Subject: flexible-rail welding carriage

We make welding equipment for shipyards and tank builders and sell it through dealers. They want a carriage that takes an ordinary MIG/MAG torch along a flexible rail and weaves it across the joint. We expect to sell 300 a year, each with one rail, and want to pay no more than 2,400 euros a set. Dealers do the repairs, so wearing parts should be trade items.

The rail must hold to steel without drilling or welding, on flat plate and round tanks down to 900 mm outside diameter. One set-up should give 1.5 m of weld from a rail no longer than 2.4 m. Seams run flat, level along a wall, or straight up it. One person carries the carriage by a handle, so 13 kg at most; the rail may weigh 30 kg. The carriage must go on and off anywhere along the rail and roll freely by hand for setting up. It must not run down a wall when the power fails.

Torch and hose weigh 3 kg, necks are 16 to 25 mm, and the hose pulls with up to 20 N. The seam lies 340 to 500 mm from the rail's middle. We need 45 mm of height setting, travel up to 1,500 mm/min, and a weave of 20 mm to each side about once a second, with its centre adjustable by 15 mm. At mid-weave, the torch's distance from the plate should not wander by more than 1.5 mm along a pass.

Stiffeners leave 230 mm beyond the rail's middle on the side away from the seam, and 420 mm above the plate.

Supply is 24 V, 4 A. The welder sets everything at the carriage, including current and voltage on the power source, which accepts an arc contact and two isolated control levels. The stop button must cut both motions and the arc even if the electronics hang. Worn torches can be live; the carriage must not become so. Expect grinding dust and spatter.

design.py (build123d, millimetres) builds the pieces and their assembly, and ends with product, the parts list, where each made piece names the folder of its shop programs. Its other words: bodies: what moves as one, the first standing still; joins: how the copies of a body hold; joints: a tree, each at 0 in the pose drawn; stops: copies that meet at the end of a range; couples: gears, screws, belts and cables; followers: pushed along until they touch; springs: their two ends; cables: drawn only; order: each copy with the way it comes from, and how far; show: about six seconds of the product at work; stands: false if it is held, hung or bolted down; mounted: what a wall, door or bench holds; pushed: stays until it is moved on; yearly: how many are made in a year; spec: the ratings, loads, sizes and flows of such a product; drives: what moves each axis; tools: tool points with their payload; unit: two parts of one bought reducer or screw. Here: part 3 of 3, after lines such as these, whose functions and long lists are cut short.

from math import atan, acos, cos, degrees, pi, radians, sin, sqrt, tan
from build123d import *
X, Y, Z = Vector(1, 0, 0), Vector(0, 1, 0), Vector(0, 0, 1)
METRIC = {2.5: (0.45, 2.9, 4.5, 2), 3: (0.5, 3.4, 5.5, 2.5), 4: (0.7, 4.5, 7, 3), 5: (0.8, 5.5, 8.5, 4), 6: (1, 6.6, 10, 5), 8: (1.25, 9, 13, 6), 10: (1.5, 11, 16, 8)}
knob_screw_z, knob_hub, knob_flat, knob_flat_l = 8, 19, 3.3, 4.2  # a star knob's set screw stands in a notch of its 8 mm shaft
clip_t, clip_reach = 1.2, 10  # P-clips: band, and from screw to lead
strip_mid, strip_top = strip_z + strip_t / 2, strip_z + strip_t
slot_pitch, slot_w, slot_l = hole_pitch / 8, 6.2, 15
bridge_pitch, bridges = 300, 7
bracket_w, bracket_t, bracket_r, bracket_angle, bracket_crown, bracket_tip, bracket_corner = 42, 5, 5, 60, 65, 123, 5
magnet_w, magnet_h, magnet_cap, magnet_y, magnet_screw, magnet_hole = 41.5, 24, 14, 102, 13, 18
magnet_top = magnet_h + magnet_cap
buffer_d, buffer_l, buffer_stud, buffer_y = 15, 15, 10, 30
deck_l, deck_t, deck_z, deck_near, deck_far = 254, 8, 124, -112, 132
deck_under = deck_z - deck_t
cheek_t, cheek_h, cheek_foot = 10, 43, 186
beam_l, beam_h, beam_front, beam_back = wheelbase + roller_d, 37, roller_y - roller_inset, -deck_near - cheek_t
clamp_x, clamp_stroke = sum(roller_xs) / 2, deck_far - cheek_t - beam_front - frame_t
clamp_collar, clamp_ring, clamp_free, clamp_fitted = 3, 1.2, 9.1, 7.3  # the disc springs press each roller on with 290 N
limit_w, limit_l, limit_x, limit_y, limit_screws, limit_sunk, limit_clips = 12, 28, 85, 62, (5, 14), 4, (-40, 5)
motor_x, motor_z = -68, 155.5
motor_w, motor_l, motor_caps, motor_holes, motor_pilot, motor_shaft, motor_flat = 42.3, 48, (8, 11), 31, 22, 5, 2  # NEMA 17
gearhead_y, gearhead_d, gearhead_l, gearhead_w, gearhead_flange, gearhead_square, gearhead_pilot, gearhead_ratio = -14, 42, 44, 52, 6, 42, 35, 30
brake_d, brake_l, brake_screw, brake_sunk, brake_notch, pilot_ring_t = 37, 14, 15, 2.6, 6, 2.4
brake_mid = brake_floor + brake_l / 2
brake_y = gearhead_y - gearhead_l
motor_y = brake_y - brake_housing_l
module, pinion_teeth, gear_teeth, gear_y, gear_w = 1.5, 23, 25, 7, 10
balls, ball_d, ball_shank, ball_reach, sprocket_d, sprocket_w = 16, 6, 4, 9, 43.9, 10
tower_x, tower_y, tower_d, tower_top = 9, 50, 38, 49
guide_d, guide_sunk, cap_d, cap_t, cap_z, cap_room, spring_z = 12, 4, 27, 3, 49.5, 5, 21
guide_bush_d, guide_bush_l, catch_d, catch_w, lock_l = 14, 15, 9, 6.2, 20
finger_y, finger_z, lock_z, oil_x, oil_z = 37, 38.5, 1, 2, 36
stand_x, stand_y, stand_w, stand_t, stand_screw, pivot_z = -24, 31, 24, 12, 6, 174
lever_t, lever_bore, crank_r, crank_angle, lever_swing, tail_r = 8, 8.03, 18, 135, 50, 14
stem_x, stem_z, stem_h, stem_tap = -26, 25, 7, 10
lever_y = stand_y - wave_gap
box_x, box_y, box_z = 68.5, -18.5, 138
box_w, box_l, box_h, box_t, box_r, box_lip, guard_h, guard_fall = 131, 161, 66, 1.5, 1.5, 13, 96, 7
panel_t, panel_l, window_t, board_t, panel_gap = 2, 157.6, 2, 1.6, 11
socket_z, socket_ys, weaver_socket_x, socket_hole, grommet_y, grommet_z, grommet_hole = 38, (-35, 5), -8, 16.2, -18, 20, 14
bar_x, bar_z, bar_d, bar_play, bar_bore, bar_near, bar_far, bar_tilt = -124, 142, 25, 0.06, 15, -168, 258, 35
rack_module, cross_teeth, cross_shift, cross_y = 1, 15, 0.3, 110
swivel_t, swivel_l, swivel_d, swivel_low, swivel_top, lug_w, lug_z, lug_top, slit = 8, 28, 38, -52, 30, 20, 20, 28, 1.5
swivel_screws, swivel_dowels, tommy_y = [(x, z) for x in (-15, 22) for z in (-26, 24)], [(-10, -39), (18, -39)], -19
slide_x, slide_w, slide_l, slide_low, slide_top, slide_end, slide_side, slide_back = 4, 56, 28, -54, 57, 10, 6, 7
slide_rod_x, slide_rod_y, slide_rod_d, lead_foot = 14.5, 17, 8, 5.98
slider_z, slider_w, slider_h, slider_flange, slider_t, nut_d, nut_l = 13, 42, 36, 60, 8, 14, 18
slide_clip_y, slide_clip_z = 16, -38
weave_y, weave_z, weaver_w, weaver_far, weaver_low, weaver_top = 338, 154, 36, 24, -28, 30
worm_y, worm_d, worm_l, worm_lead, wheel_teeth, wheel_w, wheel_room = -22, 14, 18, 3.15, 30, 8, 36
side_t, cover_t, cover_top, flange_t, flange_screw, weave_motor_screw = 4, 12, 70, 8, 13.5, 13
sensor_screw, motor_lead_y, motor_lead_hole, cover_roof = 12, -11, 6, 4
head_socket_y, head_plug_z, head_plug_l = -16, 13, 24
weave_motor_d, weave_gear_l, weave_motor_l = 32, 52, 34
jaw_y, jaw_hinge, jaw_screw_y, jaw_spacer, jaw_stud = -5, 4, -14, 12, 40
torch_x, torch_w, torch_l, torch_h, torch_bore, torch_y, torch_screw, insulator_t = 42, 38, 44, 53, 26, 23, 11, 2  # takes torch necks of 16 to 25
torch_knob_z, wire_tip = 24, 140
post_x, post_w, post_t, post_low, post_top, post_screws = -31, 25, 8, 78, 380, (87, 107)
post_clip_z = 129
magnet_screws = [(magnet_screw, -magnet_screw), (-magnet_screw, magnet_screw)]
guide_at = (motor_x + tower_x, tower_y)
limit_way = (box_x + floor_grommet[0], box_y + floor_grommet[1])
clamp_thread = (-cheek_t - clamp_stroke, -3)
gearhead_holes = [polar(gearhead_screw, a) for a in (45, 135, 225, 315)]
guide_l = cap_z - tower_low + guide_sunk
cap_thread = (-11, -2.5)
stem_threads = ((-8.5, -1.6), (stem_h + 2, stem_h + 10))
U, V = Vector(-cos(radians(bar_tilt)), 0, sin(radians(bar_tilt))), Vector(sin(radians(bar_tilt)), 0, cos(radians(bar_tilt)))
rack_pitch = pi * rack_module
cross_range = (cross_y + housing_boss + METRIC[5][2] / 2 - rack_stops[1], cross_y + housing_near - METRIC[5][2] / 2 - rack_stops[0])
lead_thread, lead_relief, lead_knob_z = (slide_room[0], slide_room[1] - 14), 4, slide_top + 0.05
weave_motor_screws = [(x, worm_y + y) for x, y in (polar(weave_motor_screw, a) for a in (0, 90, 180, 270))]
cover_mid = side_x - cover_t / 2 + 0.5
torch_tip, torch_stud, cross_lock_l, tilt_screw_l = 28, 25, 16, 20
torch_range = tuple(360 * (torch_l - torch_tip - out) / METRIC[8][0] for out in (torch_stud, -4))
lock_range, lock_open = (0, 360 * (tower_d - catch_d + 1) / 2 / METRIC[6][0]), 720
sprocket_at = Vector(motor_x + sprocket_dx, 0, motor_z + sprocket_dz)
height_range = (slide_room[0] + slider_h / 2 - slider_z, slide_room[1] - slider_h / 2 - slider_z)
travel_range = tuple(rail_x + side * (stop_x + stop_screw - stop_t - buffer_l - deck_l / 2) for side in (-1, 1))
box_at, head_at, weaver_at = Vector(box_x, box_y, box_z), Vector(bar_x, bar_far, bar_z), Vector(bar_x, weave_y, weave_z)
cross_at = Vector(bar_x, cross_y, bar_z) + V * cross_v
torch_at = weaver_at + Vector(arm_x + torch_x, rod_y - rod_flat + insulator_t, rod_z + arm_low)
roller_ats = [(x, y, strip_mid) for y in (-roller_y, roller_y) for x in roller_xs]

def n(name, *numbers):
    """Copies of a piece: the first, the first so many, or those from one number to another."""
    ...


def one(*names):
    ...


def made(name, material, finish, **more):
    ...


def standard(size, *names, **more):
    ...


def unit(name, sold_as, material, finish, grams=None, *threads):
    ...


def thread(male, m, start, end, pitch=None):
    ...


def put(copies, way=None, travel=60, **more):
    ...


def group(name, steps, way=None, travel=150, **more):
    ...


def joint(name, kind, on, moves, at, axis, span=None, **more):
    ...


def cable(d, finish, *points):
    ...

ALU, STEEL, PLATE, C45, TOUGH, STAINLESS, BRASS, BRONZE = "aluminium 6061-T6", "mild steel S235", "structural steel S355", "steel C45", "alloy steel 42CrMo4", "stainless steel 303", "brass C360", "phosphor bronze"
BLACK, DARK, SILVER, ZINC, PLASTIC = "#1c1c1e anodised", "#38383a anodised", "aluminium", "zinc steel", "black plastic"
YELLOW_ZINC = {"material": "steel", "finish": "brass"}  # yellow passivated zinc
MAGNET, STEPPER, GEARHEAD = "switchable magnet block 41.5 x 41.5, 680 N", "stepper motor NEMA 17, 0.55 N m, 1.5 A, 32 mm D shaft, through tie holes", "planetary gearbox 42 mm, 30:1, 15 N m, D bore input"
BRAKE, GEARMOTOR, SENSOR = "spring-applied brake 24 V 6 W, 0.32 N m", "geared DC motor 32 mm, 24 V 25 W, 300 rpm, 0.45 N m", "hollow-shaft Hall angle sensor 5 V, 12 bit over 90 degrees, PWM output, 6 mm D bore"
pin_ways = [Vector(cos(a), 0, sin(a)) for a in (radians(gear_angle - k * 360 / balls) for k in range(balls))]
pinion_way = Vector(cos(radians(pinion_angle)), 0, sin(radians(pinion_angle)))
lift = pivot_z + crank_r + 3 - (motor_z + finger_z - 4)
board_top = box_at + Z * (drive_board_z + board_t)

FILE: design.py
plugs = {"supply": (44, -30), "welder": (44, 16), "weaver": (-8, 48), "motor": (-45, -14), "brake": (-45, 16), "ribbon": (0, -47), "left limit": (-34, 48), "right limit": (-22.5, 48)}  # on the drive board
ribbon_plug = (15, -66)  # under the panel board
ribbon_nets = "FEED GND GND GND +5V +5V DIN CLK LOAD POT1 POT2 POT3 POT4 POT5 SET1 SET2 SET3 SET4 KEY1 KEY2 HALT GND GND GND GND STOP".split()
plug = {name: board_top + Vector(*p, 0) for name, p in plugs.items()}
wall_at = box_at + Vector(-box_w / 2, grommet_y, grommet_z)
head_plug_at = weaver_at + Vector(cover_mid, head_socket_y, weaver_low)
weaver_socket_at = box_at + Vector(weaver_socket_x, box_l / 2, socket_z)
post_clip_at = Vector(post_x, deck_far + post_t + clip_t + 2.5, post_clip_z - clip_reach)
slide_clip_at = head_at + Vector(slide_x + slide_w / 2 + clip_t + 2.5, slide_clip_y, slide_clip_z - clip_reach)
coil_at, coil_r, coil_turns, coil_pitch = Vector(-70, 146, 104), 15, 5, 16  # the weaver's lead is coiled between its two clips
coil = [(coil_at + Vector(-coil_r * sin(a), coil_pitch * a / (2 * pi), coil_r * cos(a)), Vector(-coil_r * cos(a), coil_pitch / (2 * pi), -coil_r * sin(a)).normalized()) for a in (k * pi / 2 for k in range(4 * coil_turns + 1))]


def roller_steps(k, way):
    """A roller with its bearings, pinned in its fork."""
    low, high = 2 * k - 1, 2 * k
    wheel = [put(f"Roller-{k}"), put(rings_of("Roller bearing", low), -Z), put(f"Roller spacer-{k}", Z), put(rings_of("Roller bearing", high), Z)]
    return [*group(f"wheel {k}", wheel, way, 40), put(n("Roller shim", low, high), way, 40), put(f"Roller pin-{k}", Z)]


def limit_lead(side, name, clips):
    """From a limit switch along the deck's underside, and up through deck and box floor to its plug. It dips beside the strip's screws."""
    way, rise = -X * side, Vector(limit_way[0] + 2 * side, limit_way[1], 0)
    points = [((side * limit_x, limit_y, deck_under - limit_w / 2), way), *[((x + end, limit_y, deck_under - clip_t - 1.5), way) for x in clips for end in (-5, 5)]]
    points += [(rise + (12 * side, 12, deck_under - 10), way - Y / 2), (rise + Z * (deck_under + 1), Z), (rise + Z * (board_top.Z + 12), Z), (plug[name] + Z * 12, -Z), (plug[name], -Z)]
    return cable(3, "black rubber", *[("carriage", *p) for p in points])


def rings_of(name, k=1):
    return [f"{name} inner-{k}", f"{name} outer-{k}"]


product = {
    "name": "Flexible-rail welding carriage with pendulum weaver",
    "yearly": 300,
    "pieces": {
        **made("Strip", "stainless spring steel 301", "stainless steel"),
        **made("Bridge bar", STEEL, "blackened steel"), **made("Foot bracket", STEEL, "#38383a paint"), **made("End stop", STEEL, "blackened steel"),
        **made("Deck", ALU, DARK), **made("Near cheek", ALU, DARK), **made("Far cheek", ALU, DARK, threads=[thread(False, 10, (clamp_x, strip_mid - deck_under, 0), (clamp_x, strip_mid - deck_under, cheek_t))]),
        **made("Roller beam", ALU, BLACK), **made("Roller frame", ALU, BLACK), **made("Roller", "bearing steel 100Cr6", "steel"),
        **made("Clamp screw", STAINLESS, "stainless steel", threads=[thread(True, 10, *clamp_thread)]),
        **made("Drive housing", ALU, DARK), **made("Motor plate", ALU, DARK), **made("Brake housing", ALU, SILVER), **made("Pilot ring", ALU, SILVER),
        **made("Drive pinion", TOUGH, "blackened steel"), **made("Drive gear", TOUGH, "blackened steel"),
        **made("Sprocket", C45, "blackened steel"), **made("Ball pin", "stainless steel 420", "stainless steel"), **made("Sprocket shaft", TOUGH, "blackened steel"),
        **made("Guide post", STAINLESS, "stainless steel", threads=[thread(False, 6, guide_l, guide_l - 14)]),
        **made("Spring cap", BRASS, "brass", threads=[thread(True, 6, *cap_thread)]), **made("Drive spring", "spring steel", "blackened steel"),
        **made("Lever stand", ALU, DARK), **made("Lever", ALU, DARK, threads=[thread(False, 5, (stem_x, stem_z, lever_t / 2), (stem_x, stem_z - stem_tap, lever_t / 2))]),
        **made("Lever stem", STAINLESS, "stainless steel", threads=[thread(True, 5, *stem_threads[0]), thread(True, 6, *stem_threads[1])]),
        **made("Case", "steel DC01", "#2a2ab0 paint"), **made("Panel", "aluminium 5052-H32", SILVER), **made("Window", "acrylic", "#8c1018 plastic"),
        **made("Panel board", "FR4", "green"), **made("Drive board", "FR4", "green"),
        **made("Bar housing", ALU, BLACK), **made("Bar", STEEL, "copper"), **made("Rack", BRASS, "brass"), **made("Bar key", BRONZE, "bronze"),
        **made("Cross pinion", STAINLESS, "stainless steel"), **made("Pinion sleeve", BRASS, "chrome"),
        **made("Swivel", ALU, BLACK), **made("Slide body", ALU, SILVER), **made("Slider", ALU, SILVER),
        **made("Lead screw", STAINLESS, "stainless steel", threads=[thread(True, 10, *lead_thread)]), **made("Lead nut", BRONZE, "bronze", threads=[thread(False, 10, 0, nut_l)]),
        **made("Weaver case", ALU, BLACK), **made("Side plate", ALU, BLACK), **made("Sensor cover", ALU, DARK), **made("Motor flange", ALU, SILVER),
        **made("Worm shaft", TOUGH, "steel"), **made("Weave shaft", STAINLESS, "stainless steel"),
        **made("Hub", ALU, SILVER), **made("Cross rod", STAINLESS, "stainless steel"), **made("Torch arm", PLATE, "chrome"),
        **made("Insulator", "phenolic laminate", "#a02028 plastic"), **made("Insulating bush", "phenolic laminate", "#b5772e plastic"), **made("Torch clamp", ALU, SILVER),
        **made("Post", PLATE, "chrome"), **made("Handle", STEEL, "zinc steel"), **made("Hose arm", PLATE, "chrome"), **made("Arm spacer", ALU, SILVER), **made("Hook", "stainless steel 304", "stainless steel"),
        **standard("ISO7380 M5x40", "Strip screw", finish=ZINC), **standard("ISO10642 M4x12", "Magnet screw", finish=ZINC), **standard("ISO7380 M5x10", "End stop screw", finish=ZINC),
        **standard("ISO7380 M4x8", "Box screw", "Magnet knob screw", finish=ZINC), **standard("ISO7380 M4x6", "Oil plug", "Clip screw", finish=ZINC), **standard("ISO4762 M5x12", "Rack stop screw", **YELLOW_ZINC),
        **standard("ISO7380 M3x6", "Drive board screw", "Panel screw", "Spacer screw", "Panel board screw", finish=ZINC),
        **standard("ISO4762 M5x20", "Cheek screw", **YELLOW_ZINC), **standard("ISO4762 M5x20", "Stand screw", "Pinch screw", "Torch clamp screw", finish=ZINC),
        **standard("ISO4762 M5x14", "Housing screw", "Swivel screw", finish=ZINC),
        **standard("ISO4762 M4x35", "Plate screw"), **standard("ISO4762 M4x12", "Gearhead screw", finish=ZINC),
        **standard("ISO4762 M3x8", "Brake housing screw"), **standard("ISO4762 M3x50", "Motor screw", finish=ZINC), **standard("ISO4762 M3x12", "Cover screw", "Limit screw", finish=ZINC),
        **standard("ISO4762 M3x14", "Flange screw"), **standard("ISO4762 M3x10", "Weave motor screw"),
        **standard("ISO4762 M2.5x16", "Brake screw"), **standard("ISO4762 M2.5x6", "Sensor screw"),
        **standard("ISO4762 M6x16", "Guide post screw", "Arm screw", "Post screw", finish=ZINC), **standard("ISO4762 M6x20", "Hook screw", finish=ZINC), **standard("ISO4762 M6x25", "Hose arm screw", finish=ZINC),
        **standard("ISO10642 M5x16", "Beam screw", finish=ZINC), **standard("ISO10642 M4x16", "Slider screw"),
        **standard("ISO10642 M3x12", "Rack screw", **YELLOW_ZINC), **standard("ISO10642 M3x10", "Side plate screw"),
        **standard("ISO4026 M4x4", "Knob set screw"), **standard("ISO4026 M4x10", "Sleeve set screw"), **standard("ISO4026 M4x6", "Rod set screw"), **standard("ISO4026 M5x8", "Keeper screw"),
        **standard("ISO4026 M3x4", "Worm set screw"), **standard("ISO4026 M3x3", "Brake set screw"),
        **standard("ISO2338 4x12", "Plate dowel", "Swivel dowel"), **unit("Roller pin", "hardened dowel pin DIN 6325 h6, 6 x 36", "steel", "steel"), **unit("Worm pin", "spring pin ISO 8752, 2.5 x 10", "spring steel", "blackened steel"),
        **{k: v for name, size in (("Lift finger", "8 x 35"), ("Crank pin", "6 x 20"), ("Lever stop pin", "4 x 12"), ("Weave stop pin", "6 x 30")) for k, v in unit(name, f"hardened dowel pin ISO 8734 m6, {size}", "steel", "steel").items()},
        **standard("ISO7089 M6", "Arm washer", finish=ZINC), **standard("ISO7089 M5", "Bush washer", finish=ZINC), **unit("Hose arm washer", "thick washer DIN 7349 M6", "steel", ZINC), **standard("DIN137 M8", "Lever wave washer"), **standard("DIN1587 M8", "Handle nut", finish=ZINC),
        **standard("DIN6799 10", "Pinion clip"), **standard("DIN6799 7", "Clamp clip"), **standard("DIN6799 5", "Lead screw clip"), **standard("STANDOFF M3x8", "Board standoff"), **standard("CLINCH M3", "Panel nut"),
        **standard("BEARING 696", "Roller bearing inner", "Roller bearing outer"), **standard("BEARING 6900", "Sprocket bearing inner", "Sprocket bearing outer"),
        **standard("BEARING 6901", "Weave bearing inner", "Weave bearing outer"), **standard("BEARING 626", "Lower worm bearing inner", "Lower worm bearing outer"),
        **standard("BEARING 6800", "Upper worm bearing inner", "Upper worm bearing outer"),
        **unit("Magnet block", MAGNET, "steel", "zinc steel", 330, thread(False, 4, magnet_top + bracket_t + 5, magnet_top + bracket_t - 3)),
        **unit("Magnet knob", "switch knob for the magnet block", "PA6", PLASTIC), **unit("Magnet washer", "shim washer 17 x 28 x 0.4", "stainless steel", "stainless steel"),
        **unit("Buffer", "rubber buffer 15 x 15 on a steel stud M4 x 10", "rubber", "black rubber", 6, thread(True, 4, 0, -buffer_stud)),
        **unit("Magnet cap", MAGNET, "steel", "#f7d000 paint", 150, *[thread(False, 4, (*p, magnet_cap), (*p, magnet_cap - 9)) for p in magnet_screws]),
        **unit("Roller shim", "shim washer 6 x 8.5 x 0.5", "steel", "steel"), **unit("Sprocket shim", "shim washer 10 x 13.8 x 1", "steel", "steel"), **unit("Wheel shim", "shim washer 12 x 15.8 x 1", "steel", "steel"),
        **{k: v for name, length in (("Sprocket key", 20), ("Pinion key", 8), ("Wheel key", 12), ("Hub key", 16)) for k, v in unit(name, f"parallel key DIN 6885 A 4 x 4 x {length}", "steel", "steel").items()},
        **unit("Roller spacer", "spacer sleeve 6 x 8.5 x 5", "steel", "steel"), **unit("Worm shim", "shim washer 15 x 19 x 0.5, picked to set the worm", "steel", "steel"),
        **unit("Clamp ring", "support washer DIN 988, 8 x 14 x 1.2", "steel", "steel"), **unit("Rod knob spacer", "spacer sleeve 6.4 x 14 x 12", "steel", "chrome"),
        **unit("Clamp spring", "seven disc springs DIN 2093, 18 x 8.2 x 0.8, in series, 9.1 free", "spring steel", "blackened steel"),
        **unit("Drag spring", "four disc springs DIN 2093, 16 x 8.2 x 0.9, in series, 5 free", "spring steel", "blackened steel"),
        **unit("Slide rod", "hardened and ground shaft 8 h6 x 110", "steel", "chrome"), **unit("Guide bush", "PTFE-lined plain bush ISO 3547, 12 x 14 x 15", "steel", "bronze"),
        **unit("Frame pin", "hard-chromed and ground shaft 10 f7 x 50", "steel", "chrome"),
        **unit("Frame bush", "PTFE-lined plain bush ISO 3547, 10 x 12 x 15", "steel", "bronze"), **unit("Bar bush", "PTFE-lined plain bush, open type, 25 x 28 x 15", "bronze", "bronze"),
        **unit("Worm", "duplex worm, module 1, one start, hardened and ground, 6 mm bore", "hardened steel", "steel"),
        **unit("Worm wheel", "throated worm wheel, module 1, 30 teeth, matched to the duplex worm, 12 mm keyed bore", "bronze", "bronze"),
        **unit("Grease nipple", "grease nipple DIN 71412 A, M6", "steel", ZINC, None, thread(True, 6, 0, -5.5)),
        **unit("Limit switch", "inductive proximity switch 12 x 12 x 28, 24 V, NPN, normally closed, 4 mm range", "PBT", PLASTIC, 12),
        **unit("Deck clip", "P-clip for a 3 mm lead", "PA6", PLASTIC), **unit("Lead clip", "P-clip for a 5 mm lead", "PA6", PLASTIC),
        **unit("Weave seal", "shaft lip seal 12 x 19 x 3", "rubber NBR", "black rubber"),
        **unit("Star knob", "star knob 40, 8 mm bore, chromed zinc", "zinc", "chrome", 85, thread(False, 4, (8, 0, knob_screw_z), (4, 0, knob_screw_z))),
        **unit("Rod knob", "star knob screw 40, M6 x 40, chromed zinc", "zinc", "chrome", 95, thread(True, 6, 0, -jaw_stud)),
        **unit("Torch knob", "star knob screw 32, M8 x 25", "PA6-GF30", PLASTIC, 25, thread(True, 8, 0, -torch_stud)),
        **unit("Hook knob", "star knob nut 32, M6, chromed zinc", "zinc", "chrome", 55, thread(False, 6, 0, 11)),
        **unit("Ball knob", "ball knob DIN 319, 25 mm, M6", "bakelite", PLASTIC, 11, thread(False, 6, 0, 12)),
        **unit("Drive lock screw", "tommy screw M6 x 20, short head", "steel", "chrome", None, thread(True, 6, 0, -lock_l)),
        **unit("Tilt clamp screw", "tommy screw M6 x 20, long head", "steel", "chrome", None, thread(True, 6, 0, -tilt_screw_l)),
        **unit("Cross lock screw", "wing screw DIN 316 M5 x 16", "steel", "zinc steel", None, thread(True, 5, 0, -cross_lock_l)),
        **unit("Lever pivot", "shoulder screw ISO 7379, 8 x 10, M6", "steel", "zinc steel", None, thread(True, 6, -10, -20)),
        **unit("Grip", "handle grip 14 x 22 x 104", "rubber", "black rubber"),
        **unit("Travel motor front", STEPPER, "aluminium", SILVER, 35), **unit("Travel motor back", STEPPER, "aluminium", SILVER, 40),
        **unit("Travel motor stator", STEPPER, "steel", "#1c1c1e paint", 215), **unit("Travel motor rotor", STEPPER, "steel", "steel", 95),
        **unit("Gearhead case", GEARHEAD, "steel", SILVER, 320, *[thread(False, 3, (*p, -gearhead_l), (*p, 8 - gearhead_l)) for p in gearhead_holes]),
        **unit("Gearhead input", GEARHEAD, "steel", "steel", 18), **unit("Gearhead output", GEARHEAD, "steel", "steel", 110),
        **unit("Brake", BRAKE, "steel", "zinc steel", 90), **unit("Brake hub", "drive hub for the brake, 5 mm bore, M3 set screw", "steel", "steel", 8, thread(False, 3, (6, 0, 0), (motor_shaft / 2, 0, 0))),
        **unit("Brake lead bush", "slotted cable bush for a 6 mm notch", "rubber", "black rubber"),
        **unit("Weave gearhead", GEARMOTOR, "steel", SILVER, 190, *[thread(False, 3, (x, y - worm_y, 0), (x, y - worm_y, 6)) for x, y in weave_motor_screws]),
        **unit("Weave motor", GEARMOTOR, "steel", "#1c1c1e paint", 120), **unit("Weave motor shaft", GEARMOTOR, "steel", "steel", 25),
        **unit("Weave sensor", SENSOR, "PA6", PLASTIC, 5), **unit("Weave sensor rotor", SENSOR, "PA6", "white plastic", 1),
        **unit("Head socket", "panel socket M8, 5 pins, B coded, 3 A", "brass", "nickel", 6, thread(True, 8, 0, -7, 1), thread(True, 8, 2.5, 8, 1)),
        **unit("Head plug", "angled plug M8, 5 pins, B coded, 3 A, moulded on a coiled lead", "TPU", PLASTIC, 8, thread(False, 8, 2.5, 8, 1)),
        **unit("Box post", "hex spacer M4 x 14, male and female", "brass", "brass", None, thread(True, 4, 0, -6), thread(False, 4, box_z - deck_z, box_z - deck_z - 8)),
        **unit("Panel spacer", "hex spacer M3 x 11, female", "brass", "brass", None, thread(False, 3, 0, panel_gap)),
        **unit("Supply socket", "round panel socket GX16, 2 pins, 5 A", "zinc", "nickel", 12, thread(True, 16, -1, -11, 1)),
        **unit("Welder socket", "round panel socket GX16, 6 pins, 5 A", "zinc", "nickel", 12, thread(True, 16, -1, -11, 1)),

        **unit("Weaver socket", "round panel socket GX16, 5 pins, 5 A", "zinc", "nickel", 12, thread(True, 16, -1, -11, 1), thread(True, 16, 1.5, 9, 1)),
        **unit("Socket nut", "panel nut M16 x 1", "brass", "nickel", None, thread(False, 16, 0, 3, 1)),
        **unit("Weaver plug", "round cable plug GX16, 5 pins, 5 A", "zinc", "nickel", 20, thread(False, 16, 2, 9, 1)),
        **unit("Box grommet", "split strain-relief grommet for a 14 mm hole", "rubber", "black rubber"), **unit("Cover grommet", "grommet for a 6 mm hole", "rubber", "black rubber"),
        **unit("Deck grommet", "split grommet for a 14 mm hole in 8 mm plate", "rubber", "black rubber"),
        **unit("Potentiometer", "potentiometer 10 k, 9 mm, knurled 6 mm shaft, board mount", "steel", "zinc steel", 6),
        **unit("Small knob", "fluted knob 14 mm for a 6 mm shaft", "ABS", PLASTIC), **unit("Large knob", "fluted knob 17 mm for a 6 mm shaft", "ABS", PLASTIC),
        **unit("Toggle switch", "toggle switch 28 V 3 A, board mount", "steel", "nickel", 5, thread(True, 6, panel_gap, panel_gap + 9, 0.75)),
        **unit("Push button", "push button 28 V 1 A, board mount", "steel", "nickel", 4, thread(True, 7, panel_gap, panel_gap + 9, 0.75)),
        **unit("Stop button", "latching stop button 28 V 1 A, two normally closed contacts, board mount", "steel", "nickel", 4, thread(True, 7, panel_gap, panel_gap + 9, 0.75)),
        **unit("Toggle nut", "dress nut M6 x 0.75", "brass", "chrome", None, thread(False, 6, 0, 7, 0.75)), **unit("Button nut", "dress nut M7 x 0.75", "brass", "chrome", None, thread(False, 7, 0, 7, 0.75)),
        **unit("Toggle boot", "sealing boot for a toggle", "rubber", "black rubber"), **unit("Button cap", "button cap 12 mm", "ABS", PLASTIC),
    },
    "bodies": {
        "rail": one("Strip"),
        "carriage": [
            *one("Deck", "Near cheek", "Far cheek", "Guide post", "Guide post screw", "Spring cap", "Drive spring", "Lever stand", "Lever pivot", "Lever wave washer", "Roller beam", "Deck grommet", "Lead clip"),
            *n("Cheek screw", 6), *n("Roller bearing inner", 4), *n("Roller spacer", 2), *n("Roller shim", 4), *n("Roller pin", 2), *n("Beam screw", 4), *n("Frame pin", 2), *n("Stand screw", 2),
            *n("Limit switch", 2), *n("Limit screw", 4), *n("Deck clip", 2), *n("Clip screw", 3), *n("Box grommet", 2), *n("Bar bush", 2), *one("Bar key", "Drag spring"),
            *one("Case", "Drive board", "Supply socket", "Welder socket", "Weaver socket", "Weaver plug", "Panel", "Panel board", "Stop button"), *n("Socket nut", 3), *n("Window", 3),
            *[c for name in ("Box post", "Box screw", "Board standoff", "Drive board screw", "Panel nut", "Panel screw", "Panel spacer", "Spacer screw", "Panel board screw", "Toggle switch", "Toggle nut", "Toggle boot", "Housing screw") for c in n(name, 4)],
            *n("Potentiometer", 5), *n("Small knob", 2), *n("Large knob", 3), *n("Push button", 2), *n("Button nut", 3), *n("Button cap", 3),
            *one("Bar housing", "Pinion sleeve", "Sleeve set screw", "Cross lock screw", "Post", "Handle", "Handle nut", "Grip", "Arm spacer", "Hose arm", "Hose arm washer", "Hose arm screw", "Hook", "Hook screw", "Hook knob"), *n("Post screw", 2),
        ],
        "roller frame": [*one("Roller frame", "Clamp spring", "Clamp ring"), *n("Frame bush", 4), *n("Roller bearing inner", 5, 8), *n("Roller spacer", 3, 4), *n("Roller shim", 5, 8), *n("Roller pin", 3, 4)],
        "clamp knob": one("Clamp screw", "Clamp clip", "Star knob-1", "Knob set screw-1"),
        **{f"roller {k}": [f"Roller-{k}", *n("Roller bearing outer", 2 * k - 1, 2 * k)] for k in range(1, 5)},
        "drive": [
            *one("Drive housing", "Motor plate", "Gearhead case", "Brake housing", "Brake", "Brake lead bush", "Pilot ring", "Travel motor front", "Travel motor stator", "Travel motor back", "Lift finger", "Oil plug"),
            *n("Plate screw", 4), *n("Plate dowel", 2), *n("Sprocket bearing outer", 2), *n("Gearhead screw", 4), *n("Brake housing screw", 4), *n("Brake screw", 2), *n("Motor screw", 4), *n("Guide bush", 2),
        ],
        "lock screw": one("Drive lock screw"),
        "sprocket": [*one("Sprocket", "Sprocket shaft", "Drive gear", "Sprocket key"), *n("Ball pin", balls), *n("Sprocket shim", 2), *n("Sprocket bearing inner", 2)],
        "drive pinion": one("Drive pinion", "Gearhead output", "Pinion key", "Pinion clip"),
        "travel rotor": one("Travel motor rotor", "Gearhead input", "Brake hub", "Brake set screw"),
        "lever": one("Lever", "Crank pin", "Lever stop pin", "Lever stem", "Ball knob"),
        "cross knob": one("Cross pinion", "Star knob-2", "Knob set screw-2"),
        "bar": [*one("Bar", "Rack"), *n("Rack screw", 4), *n("Rack stop screw", 2)],
        "head": [*one("Swivel", "Keeper screw", "Slide body", "Lead clip-2", "Clip screw-4"), *n("Swivel screw", 4), *n("Swivel dowel", 2), *n("Slide rod", 2), *n("Rod set screw", 2)],
        "tilt screw": one("Tilt clamp screw"),
        "height knob": one("Lead screw", "Lead screw clip", "Star knob-3", "Knob set screw-3"),
        "weaver": [
            *one("Slider", "Lead nut", "Weaver case", "Side plate", "Sensor cover", "Head socket", "Head plug", "Grease nipple", "Cover grommet", "Weave sensor", "Motor flange", "Weave gearhead", "Weave motor", "Lower worm bearing outer", "Upper worm bearing outer", "Weave seal"),
            *[c for name in ("Slider screw", "Side plate screw", "Cover screw", "Flange screw", "Weave motor screw") for c in n(name, 4)], *n("Sensor screw", 2), *n("Weave bearing outer", 2), *n("Worm shim", 2),
        ],
        "worm": one("Worm shaft", "Worm", "Worm pin", "Worm set screw", "Weave motor shaft", "Lower worm bearing inner", "Upper worm bearing inner"),
        "pendulum": [
            *one("Weave shaft", "Worm wheel", "Wheel key", "Wheel shim", "Weave sensor rotor", "Hub", "Hub key", "Weave stop pin", "Pinch screw", "Rod knob spacer", "Rod knob", "Cross rod", "Torch arm", "Arm washer", "Arm screw", "Insulator", "Torch clamp"),
            *n("Weave bearing inner", 2), *n("Insulating bush", 2), *n("Bush washer", 2), *n("Torch clamp screw", 2),
        ],
        "torch knob": one("Torch knob"),
    },
    # All set screws, the keeper screw, lever stem, lever pivot, spring cap and handle nut are put in with thread-locker, and the ball pins with retaining compound
    "joins": [
        *[[f"Magnet knob-{k}", f"Magnet block-{k}", "press"] for k in range(1, 2 * bridges + 1)],  # each sits on two flats
        *[[f"Roller bearing outer-{k}", f"Roller-{(k + 1) // 2}", "press"] for k in range(1, 9)],
        *[[c, f"{other}-1", "press"] for copies, other in (
            (n("Roller pin", 2), "Roller beam"), (n("Roller pin", 3, 4) + n("Frame bush", 4), "Roller frame"), (n("Frame pin", 2), "Far cheek"),
            (n("Ball pin", balls), "Sprocket"), (n("Sprocket bearing inner", 2), "Sprocket shaft"),
            ([*n("Plate dowel", 2), *n("Guide bush", 2), *one("Lift finger")], "Drive housing"), (one("Crank pin", "Lever stop pin"), "Lever"),
            (n("Board standoff", 4) + n("Panel nut", 4), "Case"), (n("Swivel dowel", 2), "Slide body"),
            (one("Lead nut"), "Slider"), (one("Weave seal"), "Weaver case"), (n("Weave bearing inner", 2) + one("Worm wheel"), "Weave shaft"),
            (one("Upper worm bearing inner", "Worm pin"), "Worm shaft"), (one("Worm pin"), "Worm"), (one("Weave stop pin"), "Hub"), (one("Grip"), "Handle"),
        ) for c in copies],
        *[[c, "Bar housing-1", "glue"] for c in n("Bar bush", 2) + one("Bar key")], ["Upper worm bearing outer-1", "Weaver case-1", "glue"],  # retaining compound
        *[[a, b, "press"] for a, b in zip(n("Small knob", 2) + n("Large knob", 3) + n("Toggle boot", 4) + n("Button cap", 3), n("Potentiometer", 5) + n("Toggle switch", 4) + one("Stop button") + n("Push button", 2))],  # a boot is held by its nut, and a cap clicks on
        *[[c, "Panel board-1", "solder"] for c in n("Potentiometer", 5) + n("Toggle switch", 4) + one("Stop button") + n("Push button", 2)],
        *[[c, "Panel-1", "glue"] for c in n("Window", 3)],
        *[[c, "Case-1", "snap"] for c in n("Box grommet", 2)], ["Deck grommet-1", "Deck-1", "snap"], ["Cover grommet-1", "Sensor cover-1", "snap"],
        ["Brake lead bush-1", "Brake housing-1", "glue"], ["Hub-1", "Weave shaft-1", "clamp"], ["Hub-1", "Cross rod-1", "clamp"],
    ],
    "joints": [
        joint("travel", "slide", "rail", "carriage", (0, 0, strip_mid), X, travel_range),
        joint("roller clamp", "slide", "carriage", "roller frame", (clamp_x, beam_back, strip_mid), Y, (0, clamp_stroke)),
        joint("clamp knob", "screw", "carriage", "clamp knob", (clamp_x, deck_far, strip_mid), Y, (0, 360 * (clamp_stroke + clamp_free - clamp_fitted) / METRIC[10][0]), pitch=METRIC[10][0]),
        *[joint(f"roller {k}", "hinge", "carriage" if k < 3 else "roller frame", f"roller {k}", p, Z) for k, p in enumerate(roller_ats, 1)],
        joint("release", "slide", "carriage", "drive", (*guide_at, motor_z), Z, (0, lift), after={"drive lock": lock_open}),
        joint("drive lock", "screw", "drive", "lock screw", (guide_at[0] - tower_d / 2, tower_y, motor_z + lock_z), -X, lock_range, pitch=METRIC[6][0], comes_out=True),
        joint("lever", "hinge", "carriage", "lever", (stand_x, lever_y, pivot_z), Y, (0, lever_swing), holds_by=["Lever wave washer-1", "Lever-1"], after={"drive lock": lock_open}),
        joint("sprocket", "hinge", "drive", "sprocket", sprocket_at, Y),
        joint("drive pinion", "hinge", "drive", "drive pinion", (motor_x, gear_y, motor_z), Y),
        joint("travel rotor", "hinge", "drive", "travel rotor", (motor_x, motor_y, motor_z), Y),
        joint("cross", "slide", "carriage", "bar", (bar_x, cross_y, bar_z), Y, cross_range, holds_by=["Cross lock screw-1", "Bar-1"]),
        joint("cross knob", "hinge", "carriage", "cross knob", cross_at, -U),
        joint("tilt", "hinge", "bar", "head", head_at, Y, holds_by=["Swivel-1", "Bar-1"]),  # any angle, by hand; the weaver lead allows half a turn each way and unplugs
        joint("tilt clamp", "screw", "head", "tilt screw", head_at + (0, tommy_y, lug_z), X, (0, 360 * (tilt_screw_l - lug_w / 2) / METRIC[6][0]), pitch=METRIC[6][0], comes_out=True),
        joint("height", "slide", "head", "weaver", head_at + (slide_x, slide_rod_y, slider_z), Z, height_range),
        joint("height knob", "hinge", "head", "height knob", head_at + (slide_x, slide_rod_y, slide_top), -Z),
        joint("weave", "hinge", "weaver", "pendulum", weaver_at, X, (-18, 18)),
        joint("worm", "hinge", "weaver", "worm", weaver_at + Y * worm_y, Z),
        joint("torch screw", "screw", "pendulum", "torch knob", torch_at + (0, torch_l, torch_knob_z), Y, torch_range, pitch=METRIC[8][0], comes_out=True),
    ],
    "stops": [
        {"joint": "travel", "at": travel_range[0], "between": ["Deck-1", "Buffer-1"]}, {"joint": "travel", "at": travel_range[1], "between": ["Deck-1", "Buffer-3"]},
        {"joint": "roller clamp", "at": 0, "between": ["Roller-3", "Strip-1"]}, {"joint": "roller clamp", "at": clamp_stroke, "between": ["Roller frame-1", "Far cheek-1"]},
        {"joint": "clamp knob", "at": 0, "between": ["Clamp screw-1", "Far cheek-1"]}, {"joint": "release", "at": 0, "between": ["Drive housing-1", "Deck-1"]},
        {"joint": "drive lock", "at": 0, "between": ["Drive lock screw-1", "Guide post-1"]}, {"joint": "tilt clamp", "at": 0, "between": ["Tilt clamp screw-1", "Swivel-1"]},
        {"joint": "lever", "at": 0, "between": ["Lever stop pin-1", "Lever stand-1"]}, {"joint": "lever", "at": lever_swing, "between": ["Lever stop pin-1", "Lever stand-1"]},
        {"joint": "cross", "at": cross_range[0], "between": ["Rack stop screw-2", "Bar housing-1"]}, {"joint": "cross", "at": cross_range[1], "between": ["Rack stop screw-1", "Bar housing-1"]},
        {"joint": "height", "at": height_range[0], "between": ["Slider-1", "Slide body-1"]}, {"joint": "height", "at": height_range[1], "between": ["Slider-1", "Slide body-1"]},
        {"joint": "torch screw", "at": torch_range[0], "between": ["Torch knob-1", "Torch clamp-1"]},
    ],
    "couples": [
        {"follows": "sprocket", "drive": "travel", "ratio": 360 / (balls * slot_pitch), "between": ["Ball pin-1", "Strip-1"]},  # all sixteen pins take their turn
        {"follows": "drive pinion", "drive": "sprocket", "ratio": -gear_teeth / pinion_teeth, "between": ["Drive pinion-1", "Drive gear-1"]},
        {"follows": "travel rotor", "drive": "drive pinion", "ratio": gearhead_ratio, "between": ["Gearhead input-1", "Gearhead output-1"], "unit": True},
        {"follows": "cross knob", "drive": "cross", "ratio": 360 / (cross_teeth * rack_pitch), "between": ["Cross pinion-1", "Rack-1"]},
        {"follows": "height knob", "drive": "height", "ratio": 360 / METRIC[10][0], "between": ["Lead screw-1", "Lead nut-1"]},
        {"follows": "worm", "drive": "weave", "ratio": wheel_teeth, "between": ["Worm-1", "Worm wheel-1"]},
    ],
    "followers": [{"joint": "release", "between": ["Lift finger-1", "Crank pin-1"], "toward": -1}, {"joint": "roller clamp", "between": ["Roller frame-1", "Clamp clip-1"], "pushed": True}],
    "springs": [{"copy": "Drive spring-1", "from": ["carriage", (*guide_at, motor_z + cap_z)], "to": ["drive", (*guide_at, motor_z + spring_z)]}],
    # Travel: 0.26 N m running (0.35 at most) x 32.6 x 0.85 on a 23.9 mm radius. Weave: 0.45 N m (0.6 at most) x 30 x 0.4.
    "drives": [
        {"joint": "travel", "by": ["Travel motor stator-1", "Travel motor rotor-1"], "rated": 300, "peak": 400, "speed": 25, "brake": True},
        {"joint": "weave", "by": ["Weave gearhead-1", "Weave motor shaft-1"], "rated": 5, "peak": 7, "speed": 60},
    ],
    "tools": [{"on": "Torch clamp-1", "at": [torch_at.X, torch_at.Y + torch_y, weave_z - wire_tip], "payload_kg": 3}],
    # 24 V, 4 A from the separate power unit: supply socket, drive board J1, fuse F1 (3.15 A), diode D5 against a reversed supply. The loads take 2.5 A together.
    # 5 V, 1 A from converter U1 (42 V input at most): logic, displays, potentiometers, weave sensor.
    # Floating 12 V, 80 mA from converter U7: buffer U6.
    # Control feed, 24 V through resettable fuse F2 (0.2 A): the stop loop and the two limit switches.
    # Switched 24 V: relay K1, whose coil runs through the stop button (ribbon, J6), feeds both motor drivers, the brake and the arc relay.
    # The loop's two cores lie at opposite edges of the ribbon, between earthed ones. The button's second contact tells U2, which then switches drivers and arc off by itself.
    # U2 reads the switched rail through R8 and R9, and after a stop it waits for the start button.
    # Travel motor, 1.5 A a phase: driver A1 (its fault pin goes to U2), J4, four-core lead. Brake, 0.25 A: transistor Q1, J5, two-core lead.
    # Limit switches: J8 and J9, three-core leads. Either one, or a broken lead, ends travel that way and drops the arc.
    # Weave motor, 1.3 A (1.8 at most): bridge U3, J3, weaver socket, coiled lead, head socket, motor lead.
    # Weave sensor: J3 by the same lead, to U2's capture input; U2 stops the weave when its pulses fail.
    # Welder: arc relay K2; current and voltage as levels from 0 to its own reference, by optocouplers U4, U5 and buffer U6; J2, welder socket. Panel: ribbon, J6.
    "cables": [
        cable(5, "black rubber", ("drive", (motor_x + motor_w / 2, motor_y - motor_caps[0] / 2, motor_z), X), ("drive", (-22, -60, motor_z + 5), Y), ("carriage", wall_at + (-3, 0, 1.5), X), ("carriage", wall_at + (4, 0, 1.5), X), ("carriage", plug["motor"] + Z * 14, -Z), ("carriage", plug["motor"], -Z)),
        cable(3, "black rubber", ("drive", (motor_x + brake_d / 2, brake_y - brake_mid, motor_z), X), ("drive", (motor_x + motor_w / 2 + 3, brake_y - brake_mid, motor_z), X), ("drive", (-28, -54, motor_z - 3), Y), ("carriage", wall_at + (-3, 0, -2.5), X), ("carriage", wall_at + (4, 0, -2.5), X), ("carriage", plug["brake"] + Z * 10, -Z), ("carriage", plug["brake"], -Z)),
        cable(3, "red rubber", ("carriage", box_at + (box_w / 2 - 11, socket_ys[0], socket_z), -X), ("carriage", plug["supply"] + Z * 10, -Z), ("carriage", plug["supply"], -Z)),
        cable(3, "grey rubber", ("carriage", box_at + (box_w / 2 - 11, socket_ys[1], socket_z), -X), ("carriage", plug["welder"] + Z * 10, -Z), ("carriage", plug["welder"], -Z)),
        cable(3, "grey rubber", ("carriage", weaver_socket_at - Y * 11, -Y), ("carriage", plug["weaver"] + Z * 10, -Z), ("carriage", plug["weaver"], -Z)),
        cable(1, "grey rubber", ("carriage", box_at + (*ribbon_plug, box_h - panel_gap - board_t), -Z), ("carriage", plug["ribbon"], -Z)),
        limit_lead(-1, "left limit", limit_clips), limit_lead(1, "right limit", ()),
        cable(
            5, "black rubber", ("carriage", weaver_socket_at + Y * 9, Y), ("carriage", weaver_socket_at + Y * 42, Y), ("carriage", (40, 135, 160), (-0.7, 0.4, -0.6)),
            *[("carriage", post_clip_at + X * x, -X) for x in (5, -5)], *[("carriage" if 2 * k < len(coil) else "bar", *p) for k, p in enumerate(coil)], *[("head", slide_clip_at + Y * y, Y) for y in (-5, 5)],
            ("weaver", slide_clip_at + (12, 36, 0), (0, 1, 0.2)), *[("weaver", head_plug_at + (x, 0, -head_plug_z), -X) for x in (head_plug_l + 6, head_plug_l - 10)],
        ),
        cable(2.5, "grey rubber", ("weaver", head_plug_at + Z * 3, Z), ("weaver", head_plug_at + Z * 9, Z), ("weaver", weaver_at + (cover_mid, -11, 0), Z)),
        cable(3.5, "grey rubber", ("weaver", weaver_at + (-weave_motor_d / 2 + 1, worm_y + 4, weaver_top + flange_t + weave_gear_l + 26), -X), ("weaver", weaver_at + (cover_mid, motor_lead_y, cover_top + 20), -Z), ("weaver", weaver_at + (cover_mid, motor_lead_y, cover_top - 8), -Z), ("weaver", weaver_at + (cover_mid, motor_lead_y, 5), -Z)),
    ],
    "order": [
        put(n("Magnet block", 2 * bridges) + n("Magnet cap", 2 * bridges)), put(n("Foot bracket", bridges), Z), put(n("Magnet screw", 4 * bridges), Z),
        put(n("Magnet washer", 2 * bridges), Z), put(n("Magnet knob", 2 * bridges), Z), put(n("Magnet knob screw", 2 * bridges), Z),
        put(n("Bridge bar", bridges), Z), put("Strip", Z), put(n("Strip screw", 2 * bridges), Z),
        *group("chassis", [
            put("Far cheek"), put(n("Frame pin", 2), Y), put("Clamp screw", Y, 80), put("Star knob-1", Y), put("Knob set screw-1", X, 20), put("Clamp ring", -Y), put("Clamp spring", -Y),
            *group("frame", [put("Roller frame"), put(n("Frame bush", 2), Y), put(n("Frame bush", 3, 4), -Y), *roller_steps(3, -Y), *roller_steps(4, -Y)], -Y, 60), put("Clamp clip", -Z, 30),
            put("Deck", Z), put(n("Cheek screw", 4, 6), Z),
            *group("near side", [put("Roller beam"), *roller_steps(1, Y), *roller_steps(2, Y), put("Near cheek", -Y), put(n("Beam screw", 4), -Y)], -Z),
            put(n("Cheek screw", 3), Z), put("Guide post", Z), put("Guide post screw", -Z), put("Lever stand", Z, 80), put(n("Stand screw", 2), -Z),
            *group("bar housing", [put("Bar housing"), put("Bar bush-1", -Y), put("Bar key", Y), put("Bar bush-2", Y)], Z, 100), put(n("Housing screw", 4), Z), put(n("Box post", 4), Z, 30),
            put(n("Limit switch", 2), -Z), put(n("Limit screw", 4), -Z), put(n("Deck clip", 2), -Z), put(n("Clip screw", 2), -Z), put("Deck grommet", Z, 20),
        ], -X, 1300),
        *group("drive", [
            put("Motor plate"),
            *group("axle", [
                put("Sprocket shaft"), put("Sprocket key", pin_ways[0], 20),
                *group("sprocket", [put("Sprocket"), *[put(f"Ball pin-{k}", way, 20) for k, way in enumerate(pin_ways, 1)]], -Y, 50),
                put("Drive gear", Y), put("Sprocket shim-1", -Y), put("Sprocket shim-2", Y), put(rings_of("Sprocket bearing", 1), -Y), put(rings_of("Sprocket bearing", 2), Y),
            ], Y, 60),
            *group("gearhead", [put(one("Gearhead case", "Gearhead input", "Gearhead output")), put("Pinion key", pinion_way, 40)], -Y, 60),
            put(n("Gearhead screw", 4), -Y, 80), put("Drive pinion", Y), put("Pinion clip", -pinion_way, 40),
            *group("housing", [put("Drive housing"), put("Guide bush-1", -Z), put("Guide bush-2", Z), put(n("Plate dowel", 2), -Y), put("Oil plug", -Y), put("Lift finger", X)], Y, 60),
            put(n("Plate screw", 4), Y, 80), put("Brake housing", -Y), put(n("Brake housing screw", 4), -Y), put("Brake", -Y), put(n("Brake screw", 2), -Y), put("Brake lead bush", -Y, 20), put("Pilot ring", -Y),
            *group("motor", [put(one("Travel motor front", "Travel motor stator", "Travel motor back", "Travel motor rotor")), put("Brake hub", Y), put("Brake set screw", X, 20)], -Y, 60),
            put(n("Motor screw", 4), -Y),
        ], Z, 160),
        put("Drive spring", Z), put("Spring cap", Z), put("Drive lock screw", -X),
        *group("lever", [put("Lever"), put(one("Crank pin", "Lever stop pin"), Y), put("Lever stem", Z), put("Ball knob", Z), put("Lever wave washer", Y, 20)], path=[[0, -11, 0], [0, 0, 80]]),
        put("Lever pivot", -Y, 150),
        *group("box", [
            put("Case"), put(n("Panel nut", 2), path=[[0, 0, -5], [20, 0, 0], [0, 0, 50]]), put(n("Panel nut", 3, 4), path=[[0, 0, -5], [-20, 0, 0], [0, 0, 50]]),
            put(n("Board standoff", 4), -Z), put("Box grommet-1", -X, 20), put("Box grommet-2", -Z, 20), put("Drive board", Z, 120), put(n("Drive board screw", 4), Z, 100),
            put(one("Supply socket", "Welder socket"), X), put("Weaver socket", Y), put(n("Socket nut", 2), path=[[-20, 0, 0], [0, 0, 80]]), put("Socket nut-3", path=[[0, -20, 0], [0, 0, 80]]),
        ], Z, 150),
        put(n("Box screw", 4), Z, 120),
        *group("panel", [
            put("Panel board"), put(n("Potentiometer", 5) + n("Toggle switch", 4) + one("Stop button") + n("Push button", 2), Z), put(n("Panel spacer", 4), Z), put(n("Panel board screw", 4), -Z),
            *group("fascia", [put("Panel"), put(n("Window", 3), -Z)], Z, 50), put(n("Spacer screw", 4), Z), put(n("Toggle nut", 4) + n("Button nut", 3), Z),
            put(n("Small knob", 2) + n("Large knob", 3) + n("Toggle boot", 4) + n("Button cap", 3), Z),
        ], Z, 80),
        put(n("Panel screw", 4), Z), put("Weaver plug", Y),
        *group("bar", [put("Bar"), put("Rack", U), put(n("Rack screw", 4) + one("Rack stop screw-1"), U)], -Y, 460),
        put("Rack stop screw-2", U), put("Cross pinion", U, 60), put("Pinion sleeve", U, 90), put("Sleeve set screw", V, 20), put("Drag spring", U, 30), put("Star knob-2", U), put("Knob set screw-2", V, 20), put("Cross lock screw", -V, 40),
        *group("post", [
            put("Post"), put("Handle", -Y), put("Handle nut", Y), put("Grip", -Y, 120), put("Arm spacer", -Y, 20), put("Hose arm", -Y, 20), put("Hose arm washer", -Y, 20), put("Hose arm screw", -Y),
            put("Hook screw", Y), put("Hook", -Y), put("Hook knob", -Y),
        ], Z, 100),
        put(n("Post screw", 2), Y), put("Lead clip-1", Y), put("Clip screw-3", Y),
        *group("head", [
            put("Slide body"), put(n("Swivel dowel", 2), -Y), put("Swivel", -Y), put(n("Swivel screw", 4), -Y), put("Tilt clamp screw", X), put("Lead clip-2", X), put("Clip screw-4", X),
            *group("weaver", [
                put("Weaver case"), put("Weave seal", X), put("Grease nipple", Y), put("Worm shim-1", Z, 80), put(rings_of("Lower worm bearing"), Z, 80),
                *group("output", [put("Weave shaft"), put(rings_of("Weave bearing", 2), X), put("Wheel key", -Y, 20), put("Worm wheel", -X), put("Wheel shim", -X), put(rings_of("Weave bearing", 1), -X)], -X, 100),
                *group("worm", [
                    put("Motor flange"), put(one("Weave gearhead", "Weave motor", "Weave motor shaft"), Z), put(n("Weave motor screw", 4), -Z), put("Worm shim-2", -Z, 30),
                    *group("worm shaft", [put("Worm shaft"), put(rings_of("Upper worm bearing"), Z), put("Worm", -Z), put("Worm pin", Y, 20)], -Z, 40), put("Worm set screw", -Y, 25),
                ], path=[Z * 7 * worm_lead, Z * 50], lead=worm_lead, at=weaver_at + Y * worm_y),
                put(n("Flange screw", 4), Z, 120),
                put("Side plate", -X), put(n("Side plate screw", 4), -X), put(one("Weave sensor", "Weave sensor rotor"), -X), put(n("Sensor screw", 2), -X),
                put("Sensor cover", -X), put(n("Cover screw", 4), -X), put("Head socket", -Z), put("Cover grommet", Z, 10),
                *group("slider", [put("Slider"), put("Lead nut", -Z)], -Y, 40), put(n("Slider screw", 4), -Y),
            ], Y, 60),
            put(n("Slide rod", 2), Z, 130), put(n("Rod set screw", 2), Y, 20), put("Lead screw", Z, 150), put("Lead screw clip", -X, 40), put("Star knob-3", Z, 90), put("Knob set screw-3", X, 30),
            put("Hub key", -Y, 8), *group("hub", [put("Hub"), put("Weave stop pin", -X)], X, 60), put("Pinch screw", Z), put("Cross rod", X, 80), put("Rod knob spacer", Z), put("Rod knob", Z),
            *group("torch holder", [put("Torch clamp"), put("Insulator", -Y), put("Torch arm", -Y), put(n("Insulating bush", 2), -Y), put(n("Bush washer", 2), -Y), put(n("Torch clamp screw", 2), -Y), put("Torch knob", Y)], X, 80),
            put("Arm washer", -Y, 20), put("Arm screw", -Y),
        ], Y, 80),
        put("Keeper screw", -Z, 30), put("Head plug", -Z, 20),
        put(n("End stop", 2), Z), put(n("End stop screw", 4), -Z, 30), put(n("Buffer", 2), X, 30), put(n("Buffer", 3, 4), -X, 30),
    ],
    "show": [
        {"move": {"cross": 70}, "seconds": 0.9}, {"move": {"height": -15, "tilt": -10}, "seconds": 0.8},
        *[{"move": {"travel": 20 * k, "weave": 10 * (-1) ** k}, "seconds": 0.7, "steady": True} for k in range(1, 7)],
        {"move": {"weave": 0, "height": 12, "tilt": 0}, "seconds": 0.7},
    ],
    "stands": False, "mounted": n("Magnet block", 2 * bridges),
    "spec": {"grams": 11000 + 27000, "volts": 24, "watts": 96, "loads": [{"on": "Hook-1", "newtons": 20, "way": -Z}, {"on": "Grip-1", "newtons": 120, "way": Z}]},
}
